Factories and warehouses move goods on wheeled frames and pallet tables that people now push or tow. They need an underride warehouse transport robot: a low, driverless vehicle that drives under a carrier, raises it clear of the floor, takes it to another station and sets it down. It must work equally well in both directions, because many stations are dead ends. It shares its aisles with people on foot. The halls are dry but dusty, with floor joints and small steps. If power fails under a load, one person must be able to lower that load by hand.

The maker is a small builder of industrial vehicles. It can machine, weld, cut, form, coat and assemble, and has regular suppliers of castings, forgings, mouldings, extrusions, printed parts, circuit boards and drive components.

| Need | Target or limit |
|---|---|
| Volume | 100 a year |
| Payload | 1,500 kg, centre up to 800 mm high and 100 mm from the middle |
| Carrier's seats | four cones on a 540 mm square, 50 mm across, 16.5 mm deep; mouths 345 mm above the floor |
| Free width between carrier legs | 770 mm |
| Carrier's feet lifted | at least 25 mm, within 8 s |
| Length | at most 1,600 mm |
| Turning circle on the spot | at most 1,700 mm |
| Robot's mass | at most 450 kg |
| Speed with full load | at least 0.9 m/s |
| Braking distance from full speed, loaded | at most 0.5 m |
| Floor | steps to 3 mm; friction down to 0.4 |
| Supply and rated motor power | 51.2 V; 2,750 W in all |
| Working time | 8 h shift, charging at stations allowed |
| Safety | ISO 3691-4 |

## Design

## What the carrier and the floor dictate

I expect a robot of 400 kg, so 1,900 kg rolls: 18.6 kN. Stopping from 0.9 m/s in 0.5 m takes 0.81 m/s². I set the ramps to 1.2 m/s² for margin. At a friction of 0.4 the driven wheels must then carry 1,900 × 1.2 / 0.4 = 5.7 kN. That number decides the running gear.

The seats' mouths are 345 mm up. Everything, lift included, must fit below that and still leave the middle free for a battery.

| Question | Chosen | Rejected, and why |
|---|---|---|
| Keeping the driven wheels loaded | Each shares a rocking bogie with a front castor | Wheels fixed in the frame hang free over a 3 mm hollow. Springs strong enough for 5.7 kN would lift the empty robot, which weighs 3.9 kN. |
| Placing the drive motors | Lengthwise, on right-angle gearboxes | In line, motor, brake and encoder take 170 of the 186 mm between arm and centre line, leaving 16 mm for a gearbox. |
| Raising four points | One motor, four coupled screw jacks | Four motors can tilt the load if one fails, and can't be wound down from one place. A scissor table fills the battery's space. |

## Bogies that share the weight

The drive axle lies at mid-length, so the robot turns about its centre. Each bogie pivots 180 mm ahead of the wheel and 275 mm behind the castor's contact. With a centred load, 45% of the weight rests on the driven wheels, loaded or empty. With the load 100 mm aft it is 39%, or 7.2 kN. Allowing for weight transfer, I estimate grip to 1.35 m/s², still to be tested.

With the load off toward a front corner and the castors swung round for reversing, a wheel carries 18.6 kN × 0.53 on the driven pair × 0.61 on the heavier side = 6.0 kN at rest. Cornering at 1 m/s² brings that to about 7.5 kN. The wheel stands well outboard of the pivot, so the outer bush carries about 24 kN, or 24,000 / (25 × 20) = 48 MPa. Flanged composite bushes take about 140 MPa in slow movement, and the 25 mm pin in 42CrMo4 bends at about 180 MPa, against 750 MPa at yield when quenched and tempered. Rubber buffers end the rocking at 3° each way, and steel lugs take heavier knocks.

The castors have twin wheels, which roll round each other as they swivel where one wide wheel would scrub.

## Drive wheels

Accelerating needs 1,900 × 1.2 = 2,280 N, plus about 370 N of rolling resistance (2%). That is 2,650 × 0.085 / 2 = 113 N m a wheel. The 1 kW motor gives 3.18 × 32 × 0.9 = 92 N m continuously, and the gearbox allows 190 N m for short peaks. At 3,600 rpm the 170 mm wheel runs at 1.0 m/s.

Two 32008 taper roller bearings carry each hub. The gearbox's splined shaft floats inside it, so the wheel load stays off the gearbox's bearings.

If power fails at speed, the spring brakes stop the robot alone. They mustn't do it harder than the ramp, yet must stop the full load from 1 m/s within 0.5 m: at most (2,280 − 370) × 0.085 / 2 = 81 N m at each wheel, and at least (1,900 − 370) × 0.085 / 2 = 65 N m. A 4.5 N m brake on the motor would give 144 N m and 2.0 m/s², and a high load ahead of the middle would lift the rear castors until the front bumper touched down. So the brakes have 2.2 N m: 2.2 × 32 = 70 N m, or 78 N m with the gearbox's losses, which help. They stop the full load at 1.06 to 1.16 m/s², in 0.47 to 0.43 m, and hold it on a slope of 2 × 70 / 0.085 / 18,640 = 8.8%.

The frame, about 340 kg without its bogies, tips about their pivots. With the lifted load's centre 829 mm up and 100 mm ahead, the rear castors lift at 9.81 × (1,500 × 80 + 340 × 180) / (1,500 × 705 + 340 × 70) = 1.6 m/s². A lighter load stops harder; the tightest is 500 kg, which stops at 2.2 m/s² and would lift them at 2.6 m/s². Whether the brakes' scatter and delay keep the stop within 0.5 m and the castors down has to be tested.

## A lift that can't rack the load

The load weighs 14.7 kN. The 750 W motor, through 5:1 and 6:1 gearing and a 6 mm lead, raises 2.39 × 30 × 2π / 0.006 × 0.22 = 16.5 kN at 10 mm/s. At worst a stiff carrier rests on two opposite posts, with its centre 100 mm off toward one of them. That jack takes 0.5 + 100 / 764 = 63%, or 9.3 kN, of the 10 kN it is rated for. Braking in a curve shifts the pull to 117 mm off both ways: 0.5 + 117 / 540 = 72%, or 10.5 kN. That needs stronger jacks, unless their maker allows it on a standing screw.

Keyed shafts and two bevel boxes tie the jacks together. The front worms lie ahead of their screws and the rear ones behind, so the front shaft turns against the rear one and four right-hand jacks rise together. The screws lock themselves. Each 50 mm post slides in two bushes; a bronze key stops its nut from turning. Fixed stops lie 6 mm beyond each end of the 60 mm stroke.

## Frame, skin and processes at 100 a year

This volume doesn't pay for casting patterns or press tools for the frame. Flat plates with tabs locate one another for welding. Two 8 mm side members run between a 10 mm floor and an 8 mm top plate. The jacks' seats stay free of weld beads, and the pivot bores are reamed in line after welding.

| Pieces | Material | Process and what it asks |
|---|---|---|
| Frame plates, bogie arms | S355 | laser, weld; tabs and slots |
| Deck, hatch, bumpers, trays | S235 | laser, some bent; flat blanks |
| Hoods, fascias, side panels | DC01, 3 mm | laser, bend or roll; simple folds |
| Hub shafts, pivot pins, posts | 42CrMo4 | turn, grind; posts chromed |
| Hub carriers, guide sleeves, shafts | C45 | turn or mill from tube and bar |
| Wheel tread | polyurethane rubber | mould onto the core; holes key it |
| Corner caps | PC-ABS | injection mould; 400 a year with a compound shape |
| Reader pockets | PA12 | powder print |
| Edge rails | 6063-T6 | extrusion, sawn |
| Light strips, deck windows | acrylic | laser |

Motors, gearboxes, jacks, castors, bearings, battery, sensors and controls are bought.

## Seeing people, feeding power

Two 275° scanners hang at opposite corners, turned 45°, so each covers one end and one flank. Six safety edges and four stop buttons back them up. The 51.2 V, 60 Ah battery feeds three servo drives through fuses and two contactors, and charges through contacts in the floor. Motor cables reach the bogies in a free span with slack; brake and encoder cables cross near the pivots.

## Building and servicing it

The welded frame takes the floor sensors first, then the lift. Each complete bogie rises through the floor and is pinned from outside, through a hole in the wheel wall. Trays, harness and battery follow from above, then the covers. The hatch gives access to the battery and the control modules beside it, and the tail hood covers the servo drives; to draw a pivot pin, a side panel comes off, and the battery and its tray come out to reach the keeper screw. To lower a load by hand, chock the robot, set the mode selector to free all three brakes, feed in 24 V from outside through a socket on the control panel, take the plug out of either side panel and turn the worm 60 times with an 8 mm key.

## Check against the brief

| Target | Verdict |
|---|---|
| 100 a year | Not shown: processes chosen for it, but the hours per robot must be worked out |
| Both directions | Missed until the rear castors are changed: speed and sensors are alike, but reversing loads them most |
| Dusty halls | Not shown: hubs and posts are sealed, but the model has no filters at the vents; they or dust-tight drives must be chosen |
| 1,500 kg, off-centre | Not shown on a level floor: the jacks are open, and the strength and weld fatigue of frame and bogie arms must be worked out; missed on an uneven one, where a rear castor can exceed its rating, see below |
| Seats and 345 mm height | Met: 540 mm square, cones 50 mm by 16.5 mm; lowered tips at 330.5 mm, 14.5 mm clear |
| Legs 770 mm apart | Met: 690 mm wide, 40 mm a side |
| Feet lifted 25 mm in 8 s | Met: 29 mm; 6 s at full speed, which leaves 2 s for slowing down at the end |
| Length | Met: 1,418 of 1,600 mm |
| Turning circle | Met: about 1,520 of 1,700 mm |
| Mass | To be tested: 400 kg estimated |
| Speed | Met: 1.0 m/s for 0.9 m/s |
| Braking distance | To be tested on a dusty floor: 1² / (2 × 1.2) = 0.42 m, but with the load off to one side the lighter wheel is at the limit of its grip. To be tested too if power fails: the spring brakes alone take 0.43 to 0.47 m, plus their delay. If either stop is too long, the top speed must come down toward 0.9 m/s |
| 3 mm steps | Missed from a standstill: with the load aft, the rear castors need up to about 2.8 kN of push, and rolling takes 0.2 kN, against 2.9 kN of grip. The new castors need larger wheels |
| 51.2 V, 2,750 W | Met: 2 × 1,000 + 750 W |
| 8 h shift | To be tested: 3,072 Wh allows a mean of 384 W, so non-stop loaded driving needs charging stops, to be worked out from the buyer's routes |
| ISO 3691-4 | Missed as long as a rear castor can exceed its rating, see below; the rest needs a risk assessment, proof of the safety functions and tests |
| Lowering by hand | Met, given 24 V from outside to free the brake: 60 turns for 60 mm, at less than the 11 N m that raising it takes |

Besides the open points above, one fault and one limit remain:

- **Rear castors.** They aren't equalised. With the load aft they carry about 690 kg together, and 775 kg once they have swung round for reversing. If one hangs over a hollow, the other takes all of that, beyond its 700 kg, and braking in reverse adds about 200 kg. Both must give way to castors with larger wheels, rated for at least 1,000 kg: 775 + 200 = 975 kg, and about 15 kg more if the robot reaches its permitted 450 kg. They must swing clear in the floor's openings, their shelves and the cross web have to be checked for that load on one side, and a taller castor would need higher shelves.
- **Safety edges.** They are only 12 mm deep, so they protect only at creep speed, beside the carrier's legs. The safety controller holds the robot to 0.05 m/s there.

The model that follows still has the 700 kg castors. They hold up its release.

design.py (build123d, millimetres) builds the pieces and their assembly, and ends with product, the parts list, where each made piece names the folder of its shop programs. Its other words: bodies: what moves as one, the first standing still; joins: how the copies of a body hold; joints: a tree, each at 0 in the pose drawn; stops: copies that meet at the end of a range; couples: gears, screws, belts and cables; rolls: how it runs on the floor; cables: drawn only; order: each copy with the way it comes from, and how far; show: about six seconds of the product at work; along: threaded on before the wire is fixed; carries: the load of its use; yearly: how many are made in a year; spec: the ratings, loads, sizes and flows of such a product; drives: what moves each axis; tools: tool points with their payload. Part 1 of 4:

FILE: design.py
"""Underride transport robot for 1,500 kg: two driven wheels on bogies, four castors, four lifting pins."""

import math
import re

from build123d import *


# ---------------------------------------------------------------- sizes
# x across, y toward the tail, z up; the origin lies on the floor under the middle of the drive axle.
CLEAR = {3: 3.4, 4: 4.5, 5: 5.5, 6: 6.6, 8: 9, 10: 11}  # ISO 273 clearance holes; a hole of 3, 4, 5, 6, 8 or 10 is tapped
SINK = {4: 8.96, 5: 11.2, 6: 13.44, 8: 17.92}  # ISO 10642 heads

# Body
SKIN, SKIN_X, SKIN_Y, CORNER = 3, 330, 692, 33  # the black covers: thickness, outer faces, corner chamfer
SLOT_TOP, SIDE_TOP, SIDE_SEAM, NOSE_SEAM, SEAM = 104, 270, 375, 230, 1  # the scanners look out under SLOT_TOP
FASCIA_TOP, FASCIA_PEAK, TAB_TOP = 222, 131, 239
DECK_Z, DECK_T, DECK_X, DECK_TIP, DECK_CORNER = 310, 5, 333, (40, 465), (303, 367)
HATCH_X, HATCH_Y = 228, 317
HOOD_R, HOOD_X, HOOD_Y, HOOD_FRONT, HOOD_SIDE, HOOD_LOW, HOOD_GAP = 30, 334.5, 697, 266, 628, 192, 1.5
HOOD_SCREW_Y, HOOD_SCREW_Z, GASKET_T = 500, 232, 3  # the EPDM foam is squeezed to 2, the thickness of the washer under the hood
VENT_AT, VENT_L, VENT_W, VENT_PITCH, VENT_ANGLE = (227, 484), 112, 3, 25, 20
DRIP_X, DRIP_Y, DRIP_T, DRIP_FLANGE, DRIP_SLOPE = (146, 262), (454, 607), 1.5, 14, 10  # under the tail's vents: leads water out past the side member
BUMPER_X, BUMPER_Y, BUMPER_T, BUMPER_Z, BUMPER_H, BUMPER_END = 333, 697, 6, 20, 35, 94
END_EDGE, SIDE_EDGE, SIDE_EDGE_Y, END_EDGE_PITCH, SIDE_EDGE_PITCH = 410, 476, 334, 170, 200  # safety edges
EDGE_Z, EDGE_W, EDGE_RISE, EDGE_NOSE, RAIL_BASE = 38, 28, 3, 12, 4.5
END_LEAD, SIDE_LEAD, LEAD_HOLE = (20, 7, RAIL_BASE), (216, 7, RAIL_BASE), 7  # where an edge's lead leaves its back
BAND_Z, NICHE_Y, NICHE_W, NICHE_X, NICHE_STOP_Z = 57, 295, 90, 302, 82

# Welded frame
FLOOR_Z, FLOOR_T, PLATE, WALL = 30, 10, 8, 6
FLOOR_TOP, TOP_Z = FLOOR_Z + FLOOR_T, DECK_Z - DECK_T - PLATE
FLOOR_X, FLOOR_Y = BUMPER_X - BUMPER_T, BUMPER_Y - BUMPER_T
WALL_X, WALL_Y, WALL_TOP, WALL_END = SKIN_X - SKIN - WALL, SKIN_Y - SKIN - WALL, 266, 655
MEMBER_X, INNER_Y, OUTER_Y = 218, 200, 345  # inner faces of the side members and of the bulkheads
BAY_X = MEMBER_X + PLATE
SHELF_TOP, GUSSET_TOP = SLOT_TOP + PLATE, 208
TAB, SHORT_TAB, TAB_DEEP, TAB_PLAY = 30, 20, PLATE - 1, 0.2  # tabs and slots locate the plates for welding
MEMBER_TAB_Y, FLOOR_TAB_Y, CHEEK_TAB_Y, RIB_TABS_Z, END_TAB_Z, WALL_TAB_Z, GUSSET_TABS_Y = 160, 250, -315, (75, 245), 184, 160, (622, 594)
RIBS_Y = (INNER_Y + PLATE / 2, OUTER_Y + PLATE / 2)
JACK_SHELF_Y = sum(RIBS_Y) / 2
OPENING_X, OPENING_Y = 210, 300
UNIT_SHELF_Z, UNIT_SHELF_X, UNIT_SHELF_Y, UNIT_WINDOW_X = 200, 150, 415, 136  # a shelf behind each outer bulkhead, under a window in the top plate
CLEAT, CLEAT_X, STOP_W, STOP_REACH = 36, 197, 40, 36
FAN_Y, FAN_Z, FAN_PITCH, FAN_T = 530, 234, 71.5, 25

# Running gear
WHEEL_D, WHEEL_W, CORE_D, RIB_D, WHEEL_FACE, ARCH_R, WHEEL_PCD, WHEEL_SCREWS = 170, 50, 140, 146, 327, 97, 110, 8
AXLE_Z = WHEEL_D / 2
ARCH_Z = AXLE_Z + 4  # the wheel rises 9 with its bogie
KEYING, KEYING_D, KEYING_DEEP = 12, 10.5, 3  # holes in the rim that the tread flows into
ARM_X, ARM_T, ARM_BORE, HUB_PCD = 186, 20, 76, 100
HUB_X = ARM_X + ARM_T
PIVOT_Y, PIVOT_Z, PIVOT_D, BUSH_D, BOSS_D, ROCK = -180, 124, 25, 28, 44, 3  # nearer the wheel than the castor: the driven wheels carry nearly half the weight
PIVOT_WAY, BOSS_WAY = 28, 30  # a hole in the wheel wall for drill, reamer and pin; half the floor's opening for the boss
CHEEK_X, CHEEK_T, CHEEK_LOW, CHEEK_TOP, CHEEK_END = 140, 15, 118, PIVOT_Z + 28, PIVOT_Y + 40
BUSH_FLANGE, END_PLAY = 1.5, 1
BOSS_L = MEMBER_X - CHEEK_X - 2 * BUSH_FLANGE - END_PLAY
PIN_OUT, KEEPER_FLAT, KEEPER_SLOT, PULLER_D, PULLER_DEEP = 2, 7.5, 6.5, 8, 20  # the keeper screw's tip stands in a slot across the pin; a rod screwed into its end sets and draws it
PIN_D, PIN_L, KEEPER_AT = PIVOT_D - 0.04, BAY_X - CHEEK_X + CHEEK_T + 2 * PIN_OUT, PIN_OUT + CHEEK_T / 2
CASTOR_X, CASTOR_Y, CASTOR_H, CASTOR_D, TRAIL = ARM_X + ARM_T / 2, 495, 145, 100, 40  # as far out as their swing allows, the front ones straight under the arms
TWIN_W, TWIN_GAP = 35, 12  # twin wheels roll round each other as a castor swings, where one wide wheel would scrub
CASTOR_HOLES, CASTOR_WELL, CASTOR_SEAT, CASTOR_PAD = (105, 80), 107, (140, 120), 12
REAR_SHELF_T, WEB_Y, WEB_T, WEB_TOP, WEB_ARCH = 20, 474, 20, 255, (106, 198)  # a cross web ties the two rear castors' shelves together
MEMBER_LOW, PAD_ROOM = CASTOR_H + REAR_SHELF_T, 182  # the side member's lower edge at its ends, and over the front castor's pad
BUFFER_D, BUFFER_H, TAIL_BUFFER, NECK_BUFFER = 20, 15, (85, 105), (-405, 222)  # (y, z) of their seats on the arm
LUG_OFF, LUG_H = 12, 14  # a steel lug beside each buffer takes over just after the rubber meets its stop
MOTOR, MOTOR_HOLES, MOTOR_AT, MOTOR_REACH = 80, 63.6, 108, 70  # 80 mm servo face: 70 spigot, 90 bolt circle, 19 shaft
DRIVE_STACK, LIFT_STACK, BRAKE_L, ENCODER_L, DRIVE_RATIO = 110, 90, 35, 25, 32

# Lift
POST_AT, POST_D, STROKE, LEAD, JACK_RATIO, LIFT_RATIO = 270, 50, 60, 6, 6, 5
JACK_H, WORM_OFF, SHAFT_Z = 56, 32, 140
JACK_TOP, CROSS_Y = SHELF_TOP + JACK_H, POST_AT + WORM_OFF
JACK_ENDS, JACK_HOLES = (-46, 72), [(y, z) for y in (-37, 64) for z in (-16, 16)]  # from the screw's axis and the worm's height
JACK_SPIGOT, JACK_FOOT, CRANK_HEX, CRANK_PORT = 2, 6, 8, 20  # the housing's foot is chamfered; a key goes through a port in the side panel into the worm's outer end
OVERTRAVEL, NUT_FLANGE, NUT_SEAT = 6, 16, 26.4  # from each end of the stroke to its steel stop
NUT_Z = JACK_TOP + JACK_SPIGOT + OVERTRAVEL
POST_Z, POST_TOP, COLLAR_D, COLLAR_T, TIP_BAND, TIP_H = NUT_Z + NUT_FLANGE, 310, 80, 4, 4, 16.5
TIP_TOP, TIP_FLATS, POST_HEX, POST_HEX_Z = POST_TOP + TIP_BAND + TIP_H, 46, 32, (76, 92)  # spanner flats inside the collar, and a key socket inside the post
SLEEVE_D, SLEEVE_BORE, SLEEVE_PCD, SLEEVE_FLANGE, SLEEVE_L = 64, 55, 75, 8, DECK_Z - 1 - JACK_TOP
SHOULDER_D, SHOULDER_T, SHOULDER_Z = 50.6, 3, POST_Z + STROKE + OVERTRAVEL - JACK_TOP  # in the sleeve: the nut's flange meets it beyond the stroke
GUIDE_KEY, GUIDE_KEY_T = 12, 6  # a bronze block on the nut slides in the sleeve's slot
KEY_SLOT_W, KEY_SLOT_END = GUIDE_KEY + 0.3, SHOULDER_Z - (NUT_FLANGE - GUIDE_KEY) / 2
COLLAR_SPIGOT, COLLAR_FLOAT = 70, 1.5  # the collar floats in the deck and centres itself on the sleeve
CLIP_GROOVE, CLIP_SLOT, CLIP_T, CLIP_Z = 67, 2.65, 2.5, -DECK_T - 0.3  # circlip DIN 471 70 x 2.5
LIMIT_Z = (POST_Z, NUT_Z + STROKE)  # a switch sees the nut's flange over the last 16 (slow down); its 8 mm face is half covered at the stroke's end and clear 4 beyond (cut off), 2 before the stop
BEVEL, BEVEL_PILOT, LIFT_HOLES, LINK_D, QUILL_D, BEVEL_OUT, WORM_OUT = 86, 60, 90, 14, 16, 73, 74
BEVEL_HOLES = [(x, z) for x in (32, -26) for z in (-32, 32)]  # uneven, so that a box fits only with its crown wheel on the right
COUPLING_D, COUPLING_HUB, COUPLING_GAP, COUPLING_WAY = 40, 25, 16, 46  # jaw coupling, size 19, and the holes that it passes
SHELL_HOLES, SHELL_SEAT = [(s * 13, -(COUPLING_GAP + COUPLING_HUB) / 2) for s in (1, -1)], 6  # one coupling has a half-shell hub, into which the front bevel box is lowered
LINK_FROM = BEVEL_OUT + COUPLING_GAP
LINK_L, MAIN_L = POST_AT - WORM_OUT - COUPLING_GAP - LINK_FROM, 2 * (CROSS_Y - LINK_FROM)
KEY_W, KEY_L, KEY_DEEP, KEY_AT = 5, 20, 3, 13  # DIN 6885; KEY_AT: from the shaft's end
KEYWAY_W, KEY_TOP = KEY_W - 0.03, LINK_D / 2 - KEY_DEEP + KEY_W  # P9

# Screws that show, as (x, y) on the deck and (y, z) or (x, z) on the walls
DECK_SMALL = [(sx * x, sy * y) for x, y in ((315, 99), (315, 297), (274, 361), (158, 403), (41, 446)) for sx in (1, -1) for sy in (1, -1)]
DECK_LARGE = [(sx * x, sy * y) for x, y in ((145, 369), (279, 320), (279, 99)) for sx in (1, -1) for sy in (1, -1)] + [(0, 421), (0, -421)]
HATCH_HOLES = [(sx * x, sy * y) for x, y in ((220, 99), (124, 310)) for sx in (1, -1) for sy in (1, -1)]
WINDOWS = [(s * 268, s * y) for s in (1, -1) for y in (-80, 80, 216)]
WINDOW_L, WINDOW_W, WINDOW_T = 42, 22, 8
READER_Y, READER_L, READER_W, READER_HOLES = 217, 138, 37, (100, 56)
GRIP, GRIP_ROOM, GRIP_DEEP = (120, 21), 40, 22  # each slot is a finger pocket that widens under the hatch, with the reader for its floor
PANEL_ARCH = [(s * y, z) for s in (1, -1) for y, z in ((45, 189), (100, 121), (118, 250))]
PANEL_ENDS, FASCIA_SIDE, FASCIA_SUNK, BAND_HOLES = [(358, 121), (358, 250)], [(393, 121), (642, 121)], (420, 250), [(395, 80), (642, 80)]
COVER_FRONT, FASCIA_FRONT = [(-236, 116), (-236, 186)], [(-190, 212), (190, 212)]

# Lights and sensors
STRIP_L, STRIP_W, STRIP_SEAT, STRIP_PLAY, DIFFUSER_T, BOARD_T, BOARD_GAP = 128, 11, 1.5, 0.4, 4, 1.6, 3
FRONT_STRIP, SIDE_STRIP = (143.5, 147, -3.7), (507, 157, -9.7)  # middle, height, slope toward the corner
LIGHT_BOARD, LIGHT_BOARD_DROP, LIGHT_HOLES = (140, 28), 6, [(-60, -13), (60, -13)]
CAMERA, RANGER, LAMP = (126, 26, 190), (42, 17, 184), (32, 12, 151)  # width, height, z
RANGER_X, EAR, TAG_EAR, TAG_HOLES = 129, 8, 8, [(-63, 118), (63, 118)]
SCANNER_AT, SCANNER_TURN, SCANNER_Z, SCANNER_BODY = (276, 635), -45, MEMBER_LOW - PLATE, 49  # it looks out along the corner's diagonal: its 275 degrees take in one end and one flank
SCANNER_TAPPED, SCANNER_SHELF_Y, SCANNER_TAB_Y, ANTENNA_AT = [(-20, -30), (20, -30), (0, 20)], 585, 612, (268, 640)
CAP, CAP_WALL, CAP_TILT, CAP_KNEE, CAP_POCKET, CAP_POCKET_DEEP = 84, 3, 25, 242, 56, 11
GUARD_D, GUARD_H, GUARD_TILT = 61, 13, 12  # a collar round the pocket, highest under the button
CHIN, CHIN_HOLLOW = [(-4.5, 48.5, 24), (20, 30, 17)], [(-8, 47.5, 22), (20, 26.5, 14)]  # blends the collar into the front: height along the pocket's axis, reach below it, half width
CAP_TAB, CAP_SCREW, CAP_SCREW_Z = 66, 76, 215.5  # from the corner; the walls stand behind both legs up to WALL_TOP and take a blow on the button; under the hood's skirts
CAP_FACE = CORNER / math.sqrt(2) + 10  # along the diagonal, from the sharp corner
CAP_LIGHT, CAP_LIGHT_Z, CORNER_BOARD, CORNER_HOLES, CAP_BOSS = (48, 15), 223, (66, 14), 59, 9

# Control panel, in its own plane: from the middle of its upper edge
PANEL_Y, PANEL_Z, PANEL_SLOPE, PANEL_X, PANEL_L, RECESS_X, RECESS_Z = 510, 309, 18, 141.5, 192, 146, 249
SCREEN, SCREEN_CUT, SCREEN_V, BUTTON_HOLE = (141, 116), (123, 99), -74, 22.3
CONTROLS = {"Start button": [(-105, -51)], "Halt button": [(-105, -104)], "Pendant socket": [(-105, -157)],
            "Service socket": [(-45, -159), (45, -159)], "Mode selector": [(105, -88)], "Main switch": [(105, -157)]}
STATUS_LAMP = (105, -51)
PANEL_HOLES = [(-130, -10), (0, -10), (130, -10), (-130, -94), (130, -94), (-130, -178), (0, -178), (77, -178)]

# Trays and what stands on them
TRAY_X, BATTERY_Z, GIRDER_Z, END_TRAY_Z, GIRDER_Y, TRAY_T, BATTERY_TRAY_T = 208, 169, 196, 203, 255, 5, 6
BATTERY, BATTERY_HOLES = (340, 370, 120), (360, 300)
CLEATS = {"battery": (BATTERY_Z, (-140, 140)), "girder": (GIRDER_Z, (-240, 240)), "tail": (END_TRAY_Z, (590, 655)), "nose": (END_TRAY_Z, (-655, -590))}
UNIT_Y = (OUTER_Y + PLATE + UNIT_SHELF_Y) / 2
CASES = {  # length, width, height and the pitch of the sockets; x, y and turn of each copy on its tray or shelf
    "Servo drive": ((126, 52, 32, 24), {"tail": [(x, 597, 90) for x in (-160, -102, -44)]}),
    "Fuse block": ((126, 60, 36, 24), {"tail": [(18, 597, 90)]}),
    "Contactor": ((60, 50, 44, 24), {"tail": [(80, 561, 90), (136, 561, 90)]}),
    "Precharge relay": ((50, 22, 32, 16), {"tail": [(177, 553, 90)]}),
    "Main fuse": ((110, 36, 36, 24), {"tail": [(118, 652, 0)]}),
    "Control fuse": ((50, 20, 30, 16), {"tail": [(122, 618, 0)]}),
    "IO module": ((146, 76, 30, 18), {"front": [(103, -GIRDER_Y, 0)], "rear": [(-103, GIRDER_Y, 180)]}),  # each gathers the leads of its half
    "Safety controller": ((128, 74, 36, 18), {"front": [(-108, -GIRDER_Y, 0)]}),
    "Inertial sensor": ((44, 36, 24, 24), {"front": [(-7, -GIRDER_Y, 90)]}),
    "Wireless client": ((56, 40, 32, 24), {"rear": [(6, GIRDER_Y, 90)]}),
    "Computer": ((150, 56, 40, 24), {"nose shelf": [(47, -UNIT_Y, 0)]}),
    "Network switch": ((68, 56, 40, 16), {"nose shelf": [(-88, -UNIT_Y, 0)]}),
    "Converter": ((126, 56, 40, 30), {"tail shelf": [(59, UNIT_Y, 0)]}),
    "Brake module": ((84, 56, 36, 20), {"tail shelf": [(-80, UNIT_Y, 0)]})}
CASE_EAR, SOCKET_DEEP = 6, 8
IO_BOARD, IO_AT, IO_HOLES, IO_GAP = (150, 72), (108, GIRDER_Y), (140, 62), 8
IO_PLUGS = {"in": (-46, 24), "safety": (-38, -24), "front": (2, -24), "rear": (40, -24), "drives": (-8, 24), "brakes": (12, 24), "computer": (32, 24), "switch": (52, 24)}
LIGHT_PLUGS, CORNER_PLUGS = [(-40, -13), (40, -13)], [(-19, 0), (19, 0)]
CHARGER_Y, TRACK_Y, FLOOR_READER_Y, FLOOR_UNIT_HOLES = 135, 300, 245, 150

# Turned pieces, as (diameter, z) round their section
WHEEL_OUT = WHEEL_FACE - HUB_X  # the hub's z runs outward from the arm's outer face
WHEEL_IN, HUB_FACE = WHEEL_OUT - WHEEL_W, WHEEL_OUT - 10
CONE_SEAT, CUP_SEAT, SEAL_LAND = 40.02, 67.97, 50  # m6, N7 and h11
SPLINE_ROOT, SPLINE_TIP, SPLINE_W, SPLINES, SPLINE_Z = 21, 25, 5, 6, (-8, 28)  # ISO 14, 6 x 21 x 25; the gearbox's shaft floats in it
NUT_TO_SPACER, CONES_Z = 41, (43, 67)  # the nut and the inner cone; the two faces of the shoulder between the cups
HUB_SHAFT = [(34, -8), (36, -7), (36, 1), (38, 1), (40, 2), (40, 25), (37.6, 25), (37.6, 28), (CONE_SEAT, 28), (CONE_SEAT, 86), (48, 86), (SEAL_LAND, 87.5), (SEAL_LAND, 99),
             (125, 99), (126, 99.5), (126, HUB_FACE - 0.5), (125, HUB_FACE), (43.96, HUB_FACE), (43.96, WHEEL_OUT - 2), (42, WHEEL_OUT - 1),
             (31, WHEEL_OUT - 1), (30, WHEEL_OUT - 1.5), (30, 28), (SPLINE_ROOT, 28), (SPLINE_ROOT, -7), (SPLINE_ROOT + 2, -8)]  # 32008 seats, the nut's thread, seal land
SPACER_L, SPACER_BLANK = CONES_Z[1] - CONES_Z[0] + 0.16, 25  # the carrier's shoulder, 0.13 that the fits take and 0.03 of end play; ground to suit each hub, up to 24.8 with the widest bearings
INNER_CONE_Z = CONES_Z[1] - SPACER_L
CONE_SPACER = [(45.4, 0), (46, 0.3), (46, SPACER_L - 0.3), (45.4, SPACER_L), (41.2, SPACER_L), (40.2, SPACER_L - 0.5), (40.2, 0.5), (41.2, 0)]
HUB_CARRIER = [(75, -6), (75.96, -5.5), (75.96, -2), (75, -2), (75, 0), (117, 0), (118, 0.5), (118, 9.5), (117, 10), (82, 10), (82, 96), (80, 97),
               (73, 97), (72, 96), (72, 88), (69, 88), (CUP_SEAT, 87), (CUP_SEAT, 67), (60, 67), (60, 43), (CUP_SEAT, 43), (CUP_SEAT, -5), (69, -6)]
CORE_RIM = [(CORE_D, WHEEL_IN + 0.5), (CORE_D, WHEEL_IN + 7), (RIB_D - 1, WHEEL_IN + 7), (RIB_D, WHEEL_IN + 7.5),
            (RIB_D, WHEEL_OUT - 7.5), (RIB_D - 1, WHEEL_OUT - 7), (CORE_D, WHEEL_OUT - 7), (CORE_D, WHEEL_OUT - 0.5)]  # the tread wraps round a rib
WHEEL_CORE = [(CORE_D - 1, WHEEL_IN), *CORE_RIM, (CORE_D - 1, WHEEL_OUT), (88, WHEEL_OUT), (86, WHEEL_OUT - 1),
              (44, WHEEL_OUT - 1), (44, HUB_FACE + 1), (46, HUB_FACE), (127, HUB_FACE), (127, WHEEL_IN + 0.5), (128, WHEEL_IN)]
HUB_CAP = [(0, -8), (29, -8), (30.06, -7), (30.06, 0), (22, 2), (0, 2)]
BOSS = [(BOSS_D - 1, 0), (BOSS_D, 0.5), (BOSS_D, BOSS_L - 0.5), (BOSS_D - 1, BOSS_L), (BUSH_D + 2, BOSS_L), (BUSH_D, BOSS_L - 1), (BUSH_D, 1), (BUSH_D + 2, 0)]
PIVOT_PIN = [(0, 0), (23, 0), (PIN_D, 2), (PIN_D, PIN_L - 1), (23, PIN_L), (0, PIN_L)]
POST_L, POST_OD = POST_TOP - POST_Z, POST_D - 0.05
POST = [(49, 0), (POST_OD, 0.5), (POST_OD, POST_L - 0.5), (49, POST_L), (41, POST_L), (40, POST_L - 0.5), (40, POST_L - 17), (40.6, POST_L - 17), (40.6, POST_L - 21),
        (38.5, POST_L - 21), (38.5, POST_HEX_Z[1] + 2), (POST_HEX, POST_HEX_Z[1]), (POST_HEX, POST_HEX_Z[0]), (38.5, POST_HEX_Z[0] - 2), (38.5, 21), (40.6, 21), (40.6, 17), (40, 17), (40, 0.5), (41, 0)]
TIP = [(0, -15), (38, -15), (40, -14), (40, -3), (37.6, -3), (37.6, 0), (POST_OD, 0), (POST_OD, TIP_BAND), (3, TIP_BAND + TIP_H), (0, TIP_BAND + TIP_H)]
SLEEVE = [(85, 0), (86, 0.5), (86, SLEEVE_FLANGE - 0.5), (85, SLEEVE_FLANGE), (SLEEVE_D, SLEEVE_FLANGE), (SLEEVE_D, SLEEVE_L - 15), (62, SLEEVE_L - 14),
          (62, SLEEVE_L - 1), (60.5, SLEEVE_L), (58, SLEEVE_L), (58, SLEEVE_L - 5), (56, SLEEVE_L - 5), (SLEEVE_BORE, SLEEVE_L - 6),
          (SLEEVE_BORE, SHOULDER_Z + SHOULDER_T), (SHOULDER_D, SHOULDER_Z + SHOULDER_T), (SHOULDER_D, SHOULDER_Z), (SLEEVE_BORE, SHOULDER_Z), (SLEEVE_BORE, 0.5), (56, 0)]
COLLAR = [(COLLAR_SPIGOT - 1, -12.5), (COLLAR_SPIGOT, -12), (COLLAR_SPIGOT, CLIP_Z - CLIP_SLOT), (CLIP_GROOVE, CLIP_Z - CLIP_SLOT), (CLIP_GROOVE, CLIP_Z), (COLLAR_SPIGOT, CLIP_Z),
          (COLLAR_SPIGOT, 0), (COLLAR_D, 0), (COLLAR_D, COLLAR_T - 0.8), (COLLAR_D - 1.6, COLLAR_T), (50.6, COLLAR_T), (50.6, 0), (62.3, 0), (62.3, -10.5), (65, -12.5)]
LINK_SHAFT, MAIN_SHAFT = ([(0, 0), (LINK_D - 1, 0), (LINK_D, 0.5), (LINK_D, length - 0.5), (LINK_D - 1, length), (0, length)] for length in (LINK_L, MAIN_L))


def thread(male, d, pitch, start, end):
    """A thread between two points, or between two heights on the z axis."""
    start, end = ([0, 0, p] if isinstance(p, (int, float)) else list(p) for p in (start, end))
    return {"male": male, "d": d, "pitch": pitch, "from": start, "to": end}


THREADS = {"Hub shaft": [thread(True, 40, 1.5, 1, 25)], "Post": [thread(False, 40, 1.5, 0, 17), thread(False, 40, 1.5, POST_L, POST_L - 17)],
           "Pin tip": [thread(True, 40, 1.5, -15, -3)]}

# ---------------------------------------------------------------- sketches and places
UP = (Align.CENTER, Align.CENTER, Align.MIN)
DOWN = (Align.CENTER, Align.CENTER, Align.MAX)
CUT = Mode.SUBTRACT


def at(point, z=(0, 0, 1), x=None):
    return Location(Plane(origin=point, z_dir=z, x_dir=x))


def grid(a, b):
    return [(sa * a / 2, sb * b / 2) for sa in (1, -1) for sb in (1, -1)]


def ring(d, count, start=0):
    return [(d / 2 * math.cos(a), d / 2 * math.sin(a)) for a in (math.radians(start + 360 * k / count) for k in range(count))]


def mirrored(points):
    """The right half of an outline, closed by its mirror image."""
    return points + [(-p[0], *p[1:]) for p in reversed(points) if p[0]]


def quartered(points):
    """The first quarter of an outline, from the x axis to the y axis, repeated round."""
    return mirrored([(p[0], -p[1], *p[2:]) for p in reversed(points)] + points)


def outline(points, radius=0):
    """A polygon of (x, y) or (x, y, corner radius)."""
    area = sum(a[0] * b[1] - a[1] * b[0] for a, b in zip(points, points[1:] + points[:1]))
    with BuildSketch() as sketch:
        Polygon(*[p[:2] for p in (points if area > 0 else points[::-1])], align=None)
        radii = [p[2] if len(p) > 2 else radius for p in points]
        for r in set(radii) - {0}:
            fillet([sketch.vertices().sort_by_distance((*p[:2], 0))[0] for p, q in zip(points, radii) if q == r], r)
    return sketch.sketch


def window(x0, x1, y0, y1, radius=8):
    return outline([(x0, y0), (x1, y0), (x1, y1), (x0, y1)], radius)


def holes(points, d):
    with BuildSketch() as sketch:
        with Locations(*points):
            Circle(d / 2)
    return sketch.sketch


def tabs(points, w, h, play=0):
    """Tabs that reach into the next plate, or, with play, the slots for them."""
    with BuildSketch() as sketch:
        with Locations(*points):
            Rectangle(w + play, h + play)
    return sketch.sketch


def section(profile):
    """Half the section of a turned piece."""
    return Plane.XZ * outline([(d / 2, z) for d, z in profile])


def folded(points, t, radius):
    """The section of a sheet whose outer face runs through the points and bends to the left."""
    points = [Vector(p) for p in points]
    left = [Vector(0, 0, 1).cross((b - a).normalized()) for a, b in zip(points, points[1:])]
    shifts = [left[0], *((a + b) / (1 + a.dot(b)) for a, b in zip(left, left[1:])), left[-1]]
    bent = [0 < k < len(points) - 1 for k in range(len(points))]
    outer = [(p.X, p.Y, (radius + t) * b) for p, b in zip(points, bent)]
    inner = [((p + s * t).X, (p + s * t).Y, radius * b) for p, s, b in zip(points, shifts, bent)]
    return outline(outer + inner[::-1])


def strip_at(strip, side):
    """Where a light strip lies on a wall."""
    return Location((side * strip[0], strip[1], 0), side * strip[2])


def light_holes(place):
    return [tuple((place * Pos(p)).position)[:2] for p in LIGHT_HOLES]


def ears(unit, x=0):
    return [(x + s * (unit[0] / 2 + EAR), unit[2]) for s in (1, -1)]


def ears_of(size):
    return [(s * (size[0] / 2 + CASE_EAR), 0) for s in (1, -1)]


def case_holes(tray):
    return [tuple((Location((x, y, 0), turn) * Pos(ear)).position)[:2] for size, places in CASES.values() for x, y, turn in places.get(tray, ()) for ear in ears_of(size)]


def cleat_holes(row, sign=None):
    return [(s * CLEAT_X, y) for s in (1, -1) for y in CLEATS[row][1] if sign is None or y * sign > 0]


def stop_place(seat):
    """Where a buffer on the arm meets its stop, as (y, z)."""
    arm, rise, sin, cos = seat[0] - PIVOT_Y, seat[1] + BUFFER_H - PIVOT_Z, math.sin(math.radians(ROCK)), math.cos(math.radians(ROCK))
    return PIVOT_Y + arm * cos - math.copysign(rise * sin, arm), PIVOT_Z + (abs(arm) + BUFFER_D / 2) * sin + rise * cos


BUFFERS = [TAIL_BUFFER, NECK_BUFFER]
CLEAT_ROWS = [(y, z) for z, row in CLEATS.values() for y in row]
SCANNER_PLACE = Location((*SCANNER_AT, SCANNER_Z), SCANNER_TURN)
SCANNER_HOLES = [tuple((SCANNER_PLACE * Pos(p)).position)[:2] for p in SCANNER_TAPPED]
FRONT_FACE = Plane.XZ.offset(SKIN_Y)
SIDE_FACE = Plane.YZ.offset(SKIN_X)
PANEL = Plane(origin=(0, -PANEL_Y, PANEL_Z)).rotated((PANEL_SLOPE, 0, 0))
DIAGONAL = Plane(origin=(0, 0, 0), x_dir=(1, 1, 0), z_dir=(1, -1, 0))
CAP_FRONT = Plane(origin=DIAGONAL.x_dir * CAP_FACE + Vector(0, 0, CAP_LIGHT_Z), x_dir=(1, -1, 0), z_dir=(-1, -1, 0))
CAP_SLOPE = Plane(CAP_FRONT.location * Pos(0, CAP_KNEE - CAP_LIGHT_Z) * Rot(-CAP_TILT, 0, 0) * Pos(0, 40))
GUARD_RIM = Plane(CAP_SLOPE.location * Pos(0, 0, GUARD_H) * Rot(-GUARD_TILT, 0, 0))
CAP_BOARD = Plane(CAP_FRONT.location * Pos(0, 2, -CAP_WALL) * Rot(-CAP_TILT, 0, 0) * Pos(0, 0, -CAP_BOSS))
CAP_HOLES = [at((CAP_SCREW, 0, CAP_SCREW_Z), (0, -1, 0)), at((0, CAP_SCREW, CAP_SCREW_Z), (-1, 0, 0))]


# ---------------------------------------------------------------- welded frame
def make_floor():
    far = PIVOT_Y - BOSS_WAY
    bogie = [(FLOOR_X + 5, 92), (268, 92), (268, 72), (214, 72), (214, 112), (178, 112), (178, 58), (28, 58), (28, -250), (124, -250), (124, CHEEK_END),
             (CHEEK_X, CHEEK_END), (CHEEK_X, far), (178, far), (178, -410), (210, -410), (210, far), (MEMBER_X, far), (MEMBER_X, PIVOT_Y + BOSS_WAY),
             (210, PIVOT_Y + BOSS_WAY), (210, -72), (268, -72), (268, -92), (FLOOR_X + 5, -92)]  # the bogie rises through here
    with BuildPart() as floor:
        with BuildSketch():
            add(outline(quartered([(FLOOR_X, FLOOR_Y - 34), (FLOOR_X - 34, FLOOR_Y)]), 4))
            for s in (1, -1):
                add(outline([(s * x, y) for x, y in bogie]), mode=CUT)
                add(window(s * 238, s * 294, -s * (NICHE_Y - 28), -s * (NICHE_Y + 28)), mode=CUT)  # to the stop button's nut
            add(holes(grid(2 * CASTOR_X, 2 * CASTOR_Y), 2 * CASTOR_WELL), mode=CUT)
            add(holes(grid(188, 1286), 22), mode=CUT)  # lashing holes
            add(tabs(grid(2 * MEMBER_X + PLATE, 2 * FLOOR_TAB_Y), PLATE, TAB, TAB_PLAY), mode=CUT)
            add(tabs([(0, s * y) for s in (1, -1) for y in RIBS_Y], TAB, PLATE, TAB_PLAY), mode=CUT)
            add(tabs([(s * (CHEEK_X - CHEEK_T / 2), CHEEK_TAB_Y) for s in (1, -1)], CHEEK_T, TAB, TAB_PLAY), mode=CUT)
            for y in (CHARGER_Y, FLOOR_READER_Y, TRACK_Y, -TRACK_Y):  # charging contacts, floor reader and track sensors
                add(window(-62, 62, y - 17, y + 17, 3), mode=CUT)
                add(holes([(s * FLOOR_UNIT_HOLES / 2, y) for s in (1, -1)], 5), mode=CUT)
        extrude(amount=FLOOR_T)
        with Locations(*[Pos(0, 0, -FLOOR_Z) * p * Pos(0, 0, -BUMPER_T - RAIL_BASE) for p in edge_screws()]):
            Cylinder(2.5, 18, align=DOWN, mode=CUT)
    return floor.part


def make_side_member():
    seat = CASTOR_Y - CASTOR_SEAT[1] / 2
    top = [(WALL_Y, MEMBER_LOW), (WALL_Y, 262), (660, 285, 8), (412, 285, 8), (400, TOP_Z), (112, TOP_Z), (112, TOP_Z - 6, 2), (86, TOP_Z - 6, 2), (86, TOP_Z)]
    nose = [(-578, MEMBER_LOW), (-566, PAD_ROOM, 10), (-396, PAD_ROOM, 20), (-362, FLOOR_TOP)]  # the castor's pad rocks under it
    tail = [(362, FLOOR_TOP), (388, CASTOR_H, 20), (seat, CASTOR_H), (seat, MEMBER_LOW)]  # it stands on the castor's shelf, which this shoulder locates
    with BuildPart() as member:
        with BuildSketch():
            add(outline(mirrored(top) + nose + tail))
            add(tabs([(s * y, z) for s in (1, -1) for y, z in ((FLOOR_TAB_Y, FLOOR_TOP), (MEMBER_TAB_Y, TOP_Z))], TAB, 2 * TAB_DEEP))
            add(tabs([(s * WALL_Y, END_TAB_Z) for s in (1, -1)], 2 * WALL - 2, SHORT_TAB))
            with Locations((0, AXLE_Z - 50)):
                SlotCenterToCenter(100, 152, rotation=90, mode=CUT)  # the hub rises through here
            add(window(-150, 150, 195, 270, 20), mode=CUT)
            add(holes([(PIVOT_Y, PIVOT_Z)], PIVOT_D), mode=CUT)
            add(tabs([(y, z - PLATE / 2) for y, z in CLEAT_ROWS], SHORT_TAB, PLATE, TAB_PLAY), mode=CUT)
            add(tabs([(y, z + ARM_T / 2) for y, z in map(stop_place, BUFFERS)], SHORT_TAB, ARM_T, TAB_PLAY), mode=CUT)
            for s in (1, -1):
                add(tabs([(s * y, z) for y in RIBS_Y for z in RIB_TABS_Z], PLATE, TAB, TAB_PLAY), mode=CUT)
                add(tabs([(s * JACK_SHELF_Y, SHELF_TOP - PLATE / 2), (s * GUSSET_TABS_Y[0], GUSSET_TOP - PLATE / 2)], SHORT_TAB, PLATE, TAB_PLAY), mode=CUT)
                add(holes([(s * CROSS_Y, SHAFT_Z)], COUPLING_WAY), mode=CUT)
                add(holes([(s * (POST_AT + y), SHAFT_Z + z) for y, z in JACK_HOLES], 8), mode=CUT)
                add(holes([(s * POST_AT, z) for z in LIMIT_Z], 14), mode=CUT)
                add(window(s * 600, s * 650, 228, 268, 12), mode=CUT)  # cable way
            add(holes([(FAN_Y, FAN_Z)], 76), mode=CUT)
            add(holes([(-FAN_Y, FAN_Z)], 56), mode=CUT)  # air way
            add(holes([(FAN_Y + y, FAN_Z + z) for y, z in grid(FAN_PITCH, FAN_PITCH)], 4), mode=CUT)
        extrude(amount=PLATE)
    return member.part


def bulkhead_foot():
    return [(TAB / 2, FLOOR_TOP - TAB_DEEP), (TAB / 2, FLOOR_TOP)]


def make_inner_bulkhead():
    with BuildPart() as bulkhead:
        with BuildSketch():
            add(outline(mirrored(bulkhead_foot() + [(28, FLOOR_TOP), (28, 100), (34, 112), (34, 168, 8), (124, 168, 8), (124, CHEEK_TOP), (178, CHEEK_TOP), (178, 166, 8), (MEMBER_X, 166),
                                                    (MEMBER_X, TOP_Z), (204, TOP_Z), (204, 222, 12)])))  # the front one stands on the cheeks
            add(holes([(0, SHAFT_Z)], COUPLING_WAY), mode=CUT)
        extrude(amount=PLATE)
    return bulkhead.part


def box_bulkhead(side, tapped=()):
    """Carries a bevel box; side -1 lies toward the tail, and stands turned half round."""
    with BuildPart() as bulkhead:
        with BuildSketch():
            add(outline(mirrored(bulkhead_foot() + [(178, FLOOR_TOP), (178, 224, 8), (MEMBER_X, 224), (MEMBER_X, TOP_Z)])))
            for s in (1, -1):
                add(window(s * 62, s * 164, 160, 287, 10), mode=CUT)
            add(holes([(0, SHAFT_Z)], BEVEL_PILOT + 2), mode=CUT)
            add(tabs([(0, UNIT_SHELF_Z + PLATE / 2)], TAB, PLATE, TAB_PLAY), mode=CUT)
            for x, z in tapped:
                add(holes([(x, SHAFT_Z + z)], 8), mode=CUT)
        extrude(amount=PLATE)
        with Locations(*[(side * x, SHAFT_Z + z, PLATE) for x, z in BEVEL_HOLES]):
            CounterSinkHole(CLEAR[6] / 2, SINK[6] / 2, counter_sink_angle=90)
    return bulkhead.part


def make_front_bulkhead():
    return box_bulkhead(1)


def make_rear_bulkhead():
    return box_bulkhead(-1, grid(LIFT_HOLES, LIFT_HOLES))


def make_unit_shelf():
    with BuildPart() as shelf:
        with BuildSketch():
            add(outline(mirrored([(UNIT_SHELF_X, -OUTER_Y - PLATE), (UNIT_SHELF_X, -UNIT_SHELF_Y, 6)])))
            add(tabs([(0, -OUTER_Y - PLATE)], TAB, 2 * TAB_DEEP))
            add(holes(case_holes("nose shelf") + [(-x, -y) for x, y in case_holes("tail shelf")], 4), mode=CUT)
        extrude(amount=PLATE)
    return shelf.part


def make_rib():
    with BuildPart() as rib:
        with BuildSketch():
            add(outline([(BAY_X, FLOOR_TOP), (275, FLOOR_TOP), (275, SLOT_TOP, 6), (WALL_X, SLOT_TOP), (WALL_X, WALL_TOP), (290, TOP_Z), (BAY_X, TOP_Z)]))
            add(tabs([(BAY_X, z) for z in RIB_TABS_Z], 2 * TAB_DEEP, TAB))
            add(tabs([(WALL_X, WALL_TAB_Z)], 2 * WALL - 2, TAB))
            add(window(246, 296, 160, 262, 12), mode=CUT)
            add(holes([(246, NICHE_STOP_Z)], 18), mode=CUT)
        extrude(amount=PLATE)
    return rib.part


def make_jack_shelf():
    with BuildPart() as shelf:
        with BuildSketch():
            Rectangle(WALL_X - BAY_X, OUTER_Y - INNER_Y - PLATE)
            add(tabs([((BAY_X - WALL_X) / 2, 0)], 2 * TAB_DEEP, SHORT_TAB))
        extrude(amount=PLATE)
    return shelf.part


def make_pivot_cheek():
    with BuildPart() as cheek:
        with BuildSketch():
            add(outline([(-OUTER_Y, FLOOR_TOP), (CHEEK_END, FLOOR_TOP), (CHEEK_END, CHEEK_TOP, 20), (-235, CHEEK_TOP, 10), (-270, CHEEK_LOW, 10), (-OUTER_Y, CHEEK_LOW)]))  # low under the link shaft
            add(tabs([(CHEEK_TAB_Y, FLOOR_TOP)], TAB, 2 * TAB_DEEP))
            add(holes([(PIVOT_Y, PIVOT_Z)], PIVOT_D), mode=CUT)
        extrude(amount=CHEEK_T)
        with Locations(at((PIVOT_Y, CHEEK_TOP, CHEEK_T / 2), (0, 1, 0))):
            Cylinder(3, CHEEK_TOP - PIVOT_Z, align=DOWN, mode=CUT)
    return cheek.part


def make_cleat():
    with BuildPart() as cleat:
        with BuildSketch():
            add(outline([(MEMBER_X - CLEAT_X, -CLEAT / 2), (MEMBER_X - CLEAT_X, CLEAT / 2), (-11, CLEAT / 2, 5), (-11, -CLEAT / 2, 5)]))
            add(tabs([(MEMBER_X - CLEAT_X, 0)], 2 * TAB_DEEP, SHORT_TAB))
            Circle(3, mode=CUT)
        extrude(amount=-PLATE)
    return cleat.part


def make_bogie_stop():
    with BuildPart() as stop:
        with BuildSketch():
            add(outline([(0, -STOP_W / 2), (0, STOP_W / 2), (-STOP_REACH, STOP_W / 2, 4), (-STOP_REACH, -STOP_W / 2, 4)]))
            add(tabs([(0, 0)], 2 * TAB_DEEP, SHORT_TAB))
        extrude(amount=ARM_T)
    return stop.part


def make_castor_shelf():
    with BuildPart() as shelf:
        with BuildSketch():
            RectangleRounded(*CASTOR_SEAT, 5)  # under the side member and beyond it: a fillet weld on each side
            add(tabs([(0, WEB_Y - CASTOR_Y)], TAB, WEB_T, TAB_PLAY), mode=CUT)
            add(holes(grid(*CASTOR_HOLES), 10), mode=CUT)
        extrude(amount=REAR_SHELF_T)
    return shelf.part


def make_cross_web():
    foot, (half, crown) = MEMBER_LOW, WEB_ARCH
    with BuildPart() as web:
        with BuildSketch():
            add(outline(mirrored([(half, crown, 10), (half + 20, foot), (MEMBER_X, foot), (MEMBER_X, WEB_TOP)])))  # arched over the lift motor
            add(tabs([(s * CASTOR_X, foot) for s in (1, -1)], TAB, 2 * TAB_DEEP))
        extrude(amount=WEB_T)
    return web.part


def make_wheel_wall():
    low = NICHE_Y - NICHE_W / 2
    with BuildPart() as wall:
        with BuildSketch():
            add(outline([(-low, FLOOR_TOP), (-ARCH_R, FLOOR_TOP), (-ARCH_R, ARCH_Z), (0, ARCH_Z), (0, SLOT_TOP), (INNER_Y + PLATE, SLOT_TOP), (INNER_Y + PLATE, WALL_TOP),
                         (-INNER_Y - PLATE, WALL_TOP), (-INNER_Y - PLATE, SHELF_TOP - 2), (-low, SHELF_TOP - 2)]))
            add(holes([(0, ARCH_Z)], 2 * ARCH_R), mode=CUT)
            add(tabs([(s * RIBS_Y[0], WALL_TAB_Z) for s in (1, -1)], PLATE, TAB, TAB_PLAY), mode=CUT)
            add(holes([(SIDE_LEAD[0] - SIDE_EDGE_Y, FLOOR_TOP + 3)], 14), mode=CUT)  # for the safety edge's lead
            add(holes([(s * PIVOT_Y, PIVOT_Z) for s in (1, -1)], PIVOT_WAY), mode=CUT)  # one lies on the bogie's pivot, whichever side the wall stands; behind the side panel
            add(holes(PANEL_ARCH, 5), mode=CUT)
        extrude(amount=WALL)
    return wall.part


def outer_wall(side, foot, slots=()):
    """The wall behind a fascia's flank; side -1 lies toward the nose."""
    light = strip_at(SIDE_STRIP, side)
    top = [(WALL_END, GUSSET_TOP), (SKIN_Y - CAP_TAB, GUSSET_TOP), (SKIN_Y - CAP_TAB, WALL_TOP, 4), (OUTER_Y, WALL_TOP)]
    with BuildSketch() as sketch:
        add(outline([(side * y, *rest) for y, *rest in foot + top]))
        add(window(side * 445, side * 575, 188, 250, 6), mode=CUT)
        add(tabs([(side * RIBS_Y[1], WALL_TAB_Z)], PLATE, TAB, TAB_PLAY), mode=CUT)
        add(tabs([(side * GUSSET_TABS_Y[1], GUSSET_TOP - PLATE / 2), *slots], SHORT_TAB, PLATE, TAB_PLAY), mode=CUT)
        with Locations(light):
            SlotOverall(STRIP_L - 2 * STRIP_SEAT, STRIP_W - 2 * STRIP_SEAT, mode=CUT)
        add(holes(light_holes(light), 3), mode=CUT)
        add(holes([(side * y, z) for y, z in PANEL_ENDS + FASCIA_SIDE], 5), mode=CUT)
        add(holes([(side * y, z) for y, z in [FASCIA_SUNK, (SKIN_Y - CAP_SCREW, CAP_SCREW_Z)] + BAND_HOLES * (side < 0)], 4), mode=CUT)
    return sketch.sketch


def make_nose_wall():
    low = NICHE_Y + NICHE_W / 2
    with BuildPart() as wall:
        extrude(outer_wall(-1, [(OUTER_Y, SHELF_TOP - 2), (low, SHELF_TOP - 2), (low, FLOOR_TOP), (WALL_END, FLOOR_TOP)]), amount=WALL)
    return wall.part


def make_scanner_wall():
    with BuildPart() as wall:
        extrude(outer_wall(1, [(OUTER_Y, SLOT_TOP), (WALL_END, SLOT_TOP)], [(SCANNER_TAB_Y, SCANNER_Z + PLATE / 2)]), amount=WALL)
    return wall.part


def make_slot_wall():
    with BuildPart() as wall:
        with BuildSketch():
            add(window(0, 320, 0, SLOT_TOP - FLOOR_TOP, 0))
        extrude(amount=WALL)
    return wall.part


def make_stop_niche():
    half, deep = NICHE_W / 2 + SKIN, WALL_X - NICHE_X
    with BuildPart() as niche:
        extrude(folded([(deep, half), (-SKIN, half), (-SKIN, -half), (deep, -half)], SKIN, SKIN), amount=SLOT_TOP - FLOOR_TOP)
        with BuildSketch(Plane.YZ):
            add(holes([(0, NICHE_STOP_Z - FLOOR_TOP)], BUTTON_HOLE))
        extrude(amount=-SKIN, mode=CUT)
    return niche.part


def make_end_wall():
    tab, leg = SKIN_X - CAP_TAB, SKIN_X - CAP
    top = [(tab, WALL_TOP, 4), (leg, WALL_TOP, 4), (leg, FASCIA_TOP), (12, FASCIA_TOP), (12, TAB_TOP, 4)]
    with BuildPart() as wall:
        with BuildSketch():
            add(outline([(-246, 106), (-47, 106), (-47, 120), (47, 120), (47, 106), (292, 106), (292, GUSSET_TOP), (tab, GUSSET_TOP),
                         *mirrored(top), (-tab, GUSSET_TOP - PLATE), (-246, GUSSET_TOP - PLATE)]))
            for (w, h, z), x in ((CAMERA, 0), (RANGER, RANGER_X), (RANGER, -RANGER_X), (LAMP, 0)):
                add(window(x - w / 2, x + w / 2, z - h / 2, z + h / 2, 2), mode=CUT)
                add(holes(ears((w, h, z), x), 4), mode=CUT)
            add(holes([(0, SHAFT_Z)], 2 * KEY_TOP + 4), mode=CUT)  # the main shaft goes in here
            add(tabs([(s * (MEMBER_X + PLATE / 2), END_TAB_Z) for s in (1, -1)], PLATE, SHORT_TAB, TAB_PLAY), mode=CUT)
            for s in (1, -1):
                add(window(s * 18, s * 41, 163, CAMERA[2], 3), mode=CUT)  # a driver reaches the bevel box's and the lift motor's screws through here
                with Locations(strip_at(FRONT_STRIP, s)):
                    SlotOverall(STRIP_L - 2 * STRIP_SEAT, STRIP_W - 2 * STRIP_SEAT, mode=CUT)
                add(holes(light_holes(strip_at(FRONT_STRIP, s)), 3), mode=CUT)
            add(holes(TAG_HOLES, CLEAR[4]), mode=CUT)
            add(holes(FASCIA_FRONT + [(0, HOOD_SCREW_Z)] + [(s * (SKIN_X - CAP_SCREW), CAP_SCREW_Z) for s in (1, -1)], 4), mode=CUT)
            add(holes(COVER_FRONT, 5), mode=CUT)
        extrude(amount=WALL)
    return wall.part


def make_gusset():
    with BuildPart() as gusset:
        with BuildSketch():
            add(outline([(BAY_X, 578), (WALL_X, 578), (WALL_X, WALL_END), (292, WALL_Y), (BAY_X, WALL_Y)]))
            add(tabs([(BAY_X, GUSSET_TABS_Y[0])], 2 * TAB_DEEP, SHORT_TAB))
            add(tabs([(WALL_X, GUSSET_TABS_Y[1])], 2 * WALL - 2, SHORT_TAB))
            add(holes(SCANNER_HOLES, 12), mode=CUT)  # the scanner's screws and their driver pass here
            add(holes([ANTENNA_AT], CLEAR[6]), mode=CUT)
        extrude(amount=PLATE / 2, both=True)
    return gusset.part


def make_scanner_shelf():
    with BuildPart() as shelf:
        with BuildSketch():
            add(outline([(MEMBER_X, SCANNER_SHELF_Y), (WALL_X, SCANNER_SHELF_Y), (WALL_X, WALL_END), (292, WALL_Y), (MEMBER_X, WALL_Y)]))
            add(tabs([(WALL_X, SCANNER_TAB_Y)], 2 * WALL - 2, SHORT_TAB))
            add(holes(SCANNER_HOLES, CLEAR[6]), mode=CUT)
        extrude(amount=PLATE)
    return shelf.part


def make_top_plate():
    with BuildPart() as plate:
        with BuildSketch():
            add(outline(quartered([(DECK_X - 8, 318), (298, 356), (298, 384), (DECK_TIP[0], 480), (24, 480), (16, HOOD_SCREW_Y + 8)]), 3))
            RectangleRounded(2 * OPENING_X, 2 * OPENING_Y, 6, mode=CUT)
            for s in (1, -1):
                add(window(-UNIT_WINDOW_X, UNIT_WINDOW_X, s * (OUTER_Y + PLATE + 2), s * (UNIT_SHELF_Y - 2), 4), mode=CUT)
            add(tabs(grid(2 * MEMBER_X + PLATE, 2 * MEMBER_TAB_Y), PLATE, TAB, TAB_PLAY), mode=CUT)
            add(holes(grid(2 * POST_AT, 2 * POST_AT), 88), mode=CUT)
            add(holes(DECK_SMALL + HATCH_HOLES, 5), mode=CUT)
            add(holes(DECK_LARGE, 6), mode=CUT)
            add(holes(WINDOWS, 8), mode=CUT)
            add(holes([(0, HOOD_SCREW_Y), (0, -HOOD_SCREW_Y)], 4), mode=CUT)
        extrude(amount=PLATE)
    return plate.part

# ---------------------------------------------------------------- bogies and hubs
def make_bogie_arm():
    pad, heel, (tail, tail_top), (neck, neck_top) = CASTOR_H + CASTOR_PAD, CASTOR_SEAT[1] / 2 - CASTOR_Y, TAIL_BUFFER, NECK_BUFFER
    with BuildPart() as arm:
        with BuildSketch():
            add(outline([(100, 70, 8), (100, tail_top, 3), (tail - LUG_OFF, tail_top), (tail - LUG_OFF, tail_top + LUG_H, 2), (30, tail_top + LUG_H), (0, 135),
                         (PIVOT_Y + 55, 135, 40), (PIVOT_Y - 5, PIVOT_Z + 44, 36), (-275, 108, 30), (-328, 108, 12), (-340, 207, 10), (-364, 207, 8), (-378, neck_top + LUG_H, 3),
                         (neck + LUG_OFF, neck_top + LUG_H, 2), (neck + LUG_OFF, neck_top), (-436, neck_top, 10), (-532, pad + 20, 4), (-532, pad), (heel, pad),
                         (heel, CASTOR_H - 5), (-386, 118, 20), (-376, 40, 30), (-280, 40, 60), (-30, 52)]))
            add(holes([(0, AXLE_Z)], 120))
            add(holes([(0, AXLE_Z)], ARM_BORE), mode=CUT)
            add(holes([(y, AXLE_Z + z) for y, z in ring(HUB_PCD, 4)], 8), mode=CUT)
            add(holes([(y, AXLE_Z + z) for y, z in ring(HUB_PCD, 4, 45)], CLEAR[8]), mode=CUT)
            add(holes([(PIVOT_Y, PIVOT_Z)], BOSS_D + 0.4), mode=CUT)
        extrude(amount=ARM_T)
        with Locations(*[at((*seat, ARM_T / 2), (0, 1, 0)) for seat in BUFFERS]):
            Cylinder(3, 18, align=DOWN, mode=CUT)
    return arm.part


def turned(profile):
    with BuildPart() as part:
        revolve(section(profile), Axis.Z)
    return part.part


def make_pivot_boss():
    return turned(BOSS)


def make_castor_pad():
    with BuildPart() as pad:
        with BuildSketch():
            RectangleRounded(*CASTOR_SEAT, 5)
            add(holes(grid(*CASTOR_HOLES), 10), mode=CUT)
        extrude(amount=CASTOR_PAD)
    return pad.part


def make_pivot_pin():
    with BuildPart() as pin:
        revolve(section(PIVOT_PIN), Axis.Z)
        with Locations((KEEPER_FLAT, 0, KEEPER_AT)):
            Box(PIVOT_D, PIVOT_D, KEEPER_SLOT, align=(Align.MIN, Align.CENTER, Align.CENTER), mode=CUT)
        with Locations((0, 0, PIN_L)):
            Cylinder(PULLER_D / 2, PULLER_DEEP, align=DOWN, mode=CUT)
    return pin.part


def make_hub_carrier():
    with BuildPart() as carrier:
        revolve(section(HUB_CARRIER), Axis.Z)
        extrude(holes(ring(HUB_PCD, 8), CLEAR[8]), amount=10, mode=CUT)
    return carrier.part


def make_hub_shaft():
    with BuildPart() as shaft:
        revolve(section(HUB_SHAFT), Axis.Z)
        with BuildSketch(Plane.XY.offset(HUB_FACE)):
            add(holes(ring(WHEEL_PCD, WHEEL_SCREWS, 22.5), 8))
            add(holes(ring(HUB_PCD, 4, 45), 15))  # the key reaches the gearbox screws through these
        extrude(amount=-12, mode=CUT)
        with BuildSketch(Plane.XY.offset(SPLINE_Z[0])):
            with PolarLocations(0, SPLINES // 2, angular_range=180):
                Rectangle(SPLINE_TIP, SPLINE_W)
        extrude(amount=SPLINE_Z[1] - SPLINE_Z[0], mode=CUT)
    return shaft.part


def make_cone_spacer():
    return turned(CONE_SPACER)


def keying_places():
    return [at((x, y, (WHEEL_IN + WHEEL_OUT) / 2), (x, y, 0)) for x, y in ring(RIB_D - 2 * KEYING_DEEP, KEYING)]


def keying_peg():
    """What a drill leaves in the rim."""
    return turned([(0, -0.3 * KEYING_D), (KEYING_D, 0), (KEYING_D, KEYING_DEEP + 1), (0, KEYING_DEEP + 1)])


def make_wheel_core():
    with BuildPart() as core:
        revolve(section(WHEEL_CORE), Axis.Z)
        with Locations(*[(x, y, WHEEL_OUT) for x, y in ring(WHEEL_PCD, WHEEL_SCREWS, 22.5)]):
            CounterSinkHole(CLEAR[8] / 2, SINK[8] / 2, depth=10, counter_sink_angle=90)
        with Locations(*keying_places()):
            add(keying_peg(), mode=CUT)
    return core.part


def make_tread():
    crown = WHEEL_D / 2
    with BuildPart() as tread:
        revolve(Plane.XZ * outline([(d / 2, z) for d, z in CORE_RIM] + [(crown, WHEEL_OUT - 1, 4), (crown, WHEEL_IN + 1, 4)]), Axis.Z)
        with Locations(*keying_places()):
            add(keying_peg())
    return tread.part


def make_hub_cap():
    return turned(HUB_CAP)


# ---------------------------------------------------------------- lift
def make_post():
    with BuildPart() as post:
        revolve(section(POST), Axis.Z)
        with BuildSketch(Plane.XY.offset(POST_HEX_Z[0] - 2)):
            RegularPolygon(POST_HEX / 2 + 0.1, 6, major_radius=False)
        extrude(amount=POST_HEX_Z[1] - POST_HEX_Z[0] + 4, mode=CUT)
    return post.part


def make_pin_tip():
    with BuildPart() as tip:
        revolve(section(TIP), Axis.Z)
        with GridLocations(TIP_FLATS + 10, 0, 2, 1):
            Box(10, POST_D, TIP_H, align=UP, mode=CUT)
    return tip.part


def make_collar():
    return turned(COLLAR)


def make_guide_sleeve():
    with BuildPart() as sleeve:
        revolve(section(SLEEVE), Axis.Z)
        extrude(holes(ring(SLEEVE_PCD, 4, 45), CLEAR[6]), amount=SLEEVE_FLANGE, mode=CUT)
        with BuildSketch(Plane.XZ):
            SlotCenterToCenter(2 * KEY_SLOT_END, KEY_SLOT_W, rotation=90)
        extrude(amount=45, mode=CUT)
        with BuildSketch(Plane.YZ):
            add(holes([(0, z - JACK_TOP) for z in LIMIT_Z], 8))
        extrude(amount=-33, mode=CUT)
    return sleeve.part


def make_guide_key():
    with BuildPart() as key:
        with BuildSketch():
            Rectangle(GUIDE_KEY, GUIDE_KEY)
            Circle(CLEAR[6] / 2, mode=CUT)
        extrude(amount=GUIDE_KEY_T)
    return key.part


def keyed_shaft(profile, length):
    with BuildPart() as shaft:
        revolve(section(profile), Axis.Z)
        with BuildSketch(Plane.YZ.offset(LINK_D / 2)):
            with Locations((0, KEY_AT), (0, length - KEY_AT)):
                SlotCenterToCenter(KEY_L - KEY_W, KEYWAY_W, rotation=90)
        extrude(amount=-KEY_DEEP, mode=CUT)
    return shaft.part


def make_link_shaft():
    return keyed_shaft(LINK_SHAFT, LINK_L)


def make_main_shaft():
    return keyed_shaft(MAIN_SHAFT, MAIN_L)


# ---------------------------------------------------------------- deck, hoods and covers
def make_deck():
    with BuildPart() as deck:
        with BuildSketch():
            add(outline(quartered([(DECK_X, 326), DECK_CORNER, DECK_TIP]), 3))
            RectangleRounded(2 * HATCH_X + SEAM, 2 * HATCH_Y + SEAM, 3.5, mode=CUT)
            add(holes(grid(2 * POST_AT, 2 * POST_AT), COLLAR_SPIGOT + 2 * COLLAR_FLOAT), mode=CUT)
            with Locations(*WINDOWS):
                SlotOverall(WINDOW_L + 0.8, WINDOW_W + 0.8, mode=CUT)
        extrude(amount=-DECK_T)
        for points, d in ((DECK_SMALL, 5), (DECK_LARGE, 6)):
            with Locations(*points):
                CounterSinkHole(CLEAR[d] / 2, SINK[d] / 2, counter_sink_angle=90)
    return deck.part


def make_hatch():
    with BuildPart() as hatch:
        with BuildSketch():
            RectangleRounded(2 * HATCH_X, 2 * HATCH_Y, 3)
            with GridLocations(0, 2 * READER_Y, 1, 2):
                RectangleRounded(READER_L + 0.8, READER_W + 0.8, 1, mode=CUT)
        extrude(amount=-DECK_T)
        for points, d in ((HATCH_HOLES, 5), ([(x, y + s * READER_Y) for s in (1, -1) for x, y in grid(*READER_HOLES)], 4)):
            with Locations(*points):
                CounterSinkHole(CLEAR[d] / 2, SINK[d] / 2, counter_sink_angle=90)
    return hatch.part


def make_deck_window():
    with BuildPart() as pane:
        with BuildSketch():
            SlotOverall(WINDOW_L, WINDOW_W)
        extrude(amount=WINDOW_T)
    return pane.part


def make_deck_insert():
    with BuildPart() as insert:
        with BuildSketch():
            RectangleRounded(READER_L + 6, READER_HOLES[1] + 14, 6)
        extrude(amount=-8)
        with BuildSketch():
            RectangleRounded(READER_L + 4, GRIP_ROOM + 6, 4)
        extrude(amount=-GRIP_DEEP - 3)
        with BuildSketch():
            RectangleRounded(READER_L, READER_W, 1)
        extrude(amount=DECK_T)
        with BuildSketch():
            RectangleRounded(*GRIP, 1)
        extrude(amount=2 * GRIP_DEEP, both=True, mode=CUT)
        with BuildSketch(Plane.XY.offset(-3)):
            RectangleRounded(GRIP[0], GRIP_ROOM, 4)
        extrude(amount=3 - GRIP_DEEP, mode=CUT)
        extrude(holes(grid(*READER_HOLES), 5), amount=-8, mode=CUT)  # for M4 heat-set inserts
        with BuildSketch(Plane.XY.offset(-GRIP_DEEP - 3)):
            add(holes([(-66, 0), (66, 0)], 2.3))
        extrude(amount=9, mode=CUT)
    return insert.part
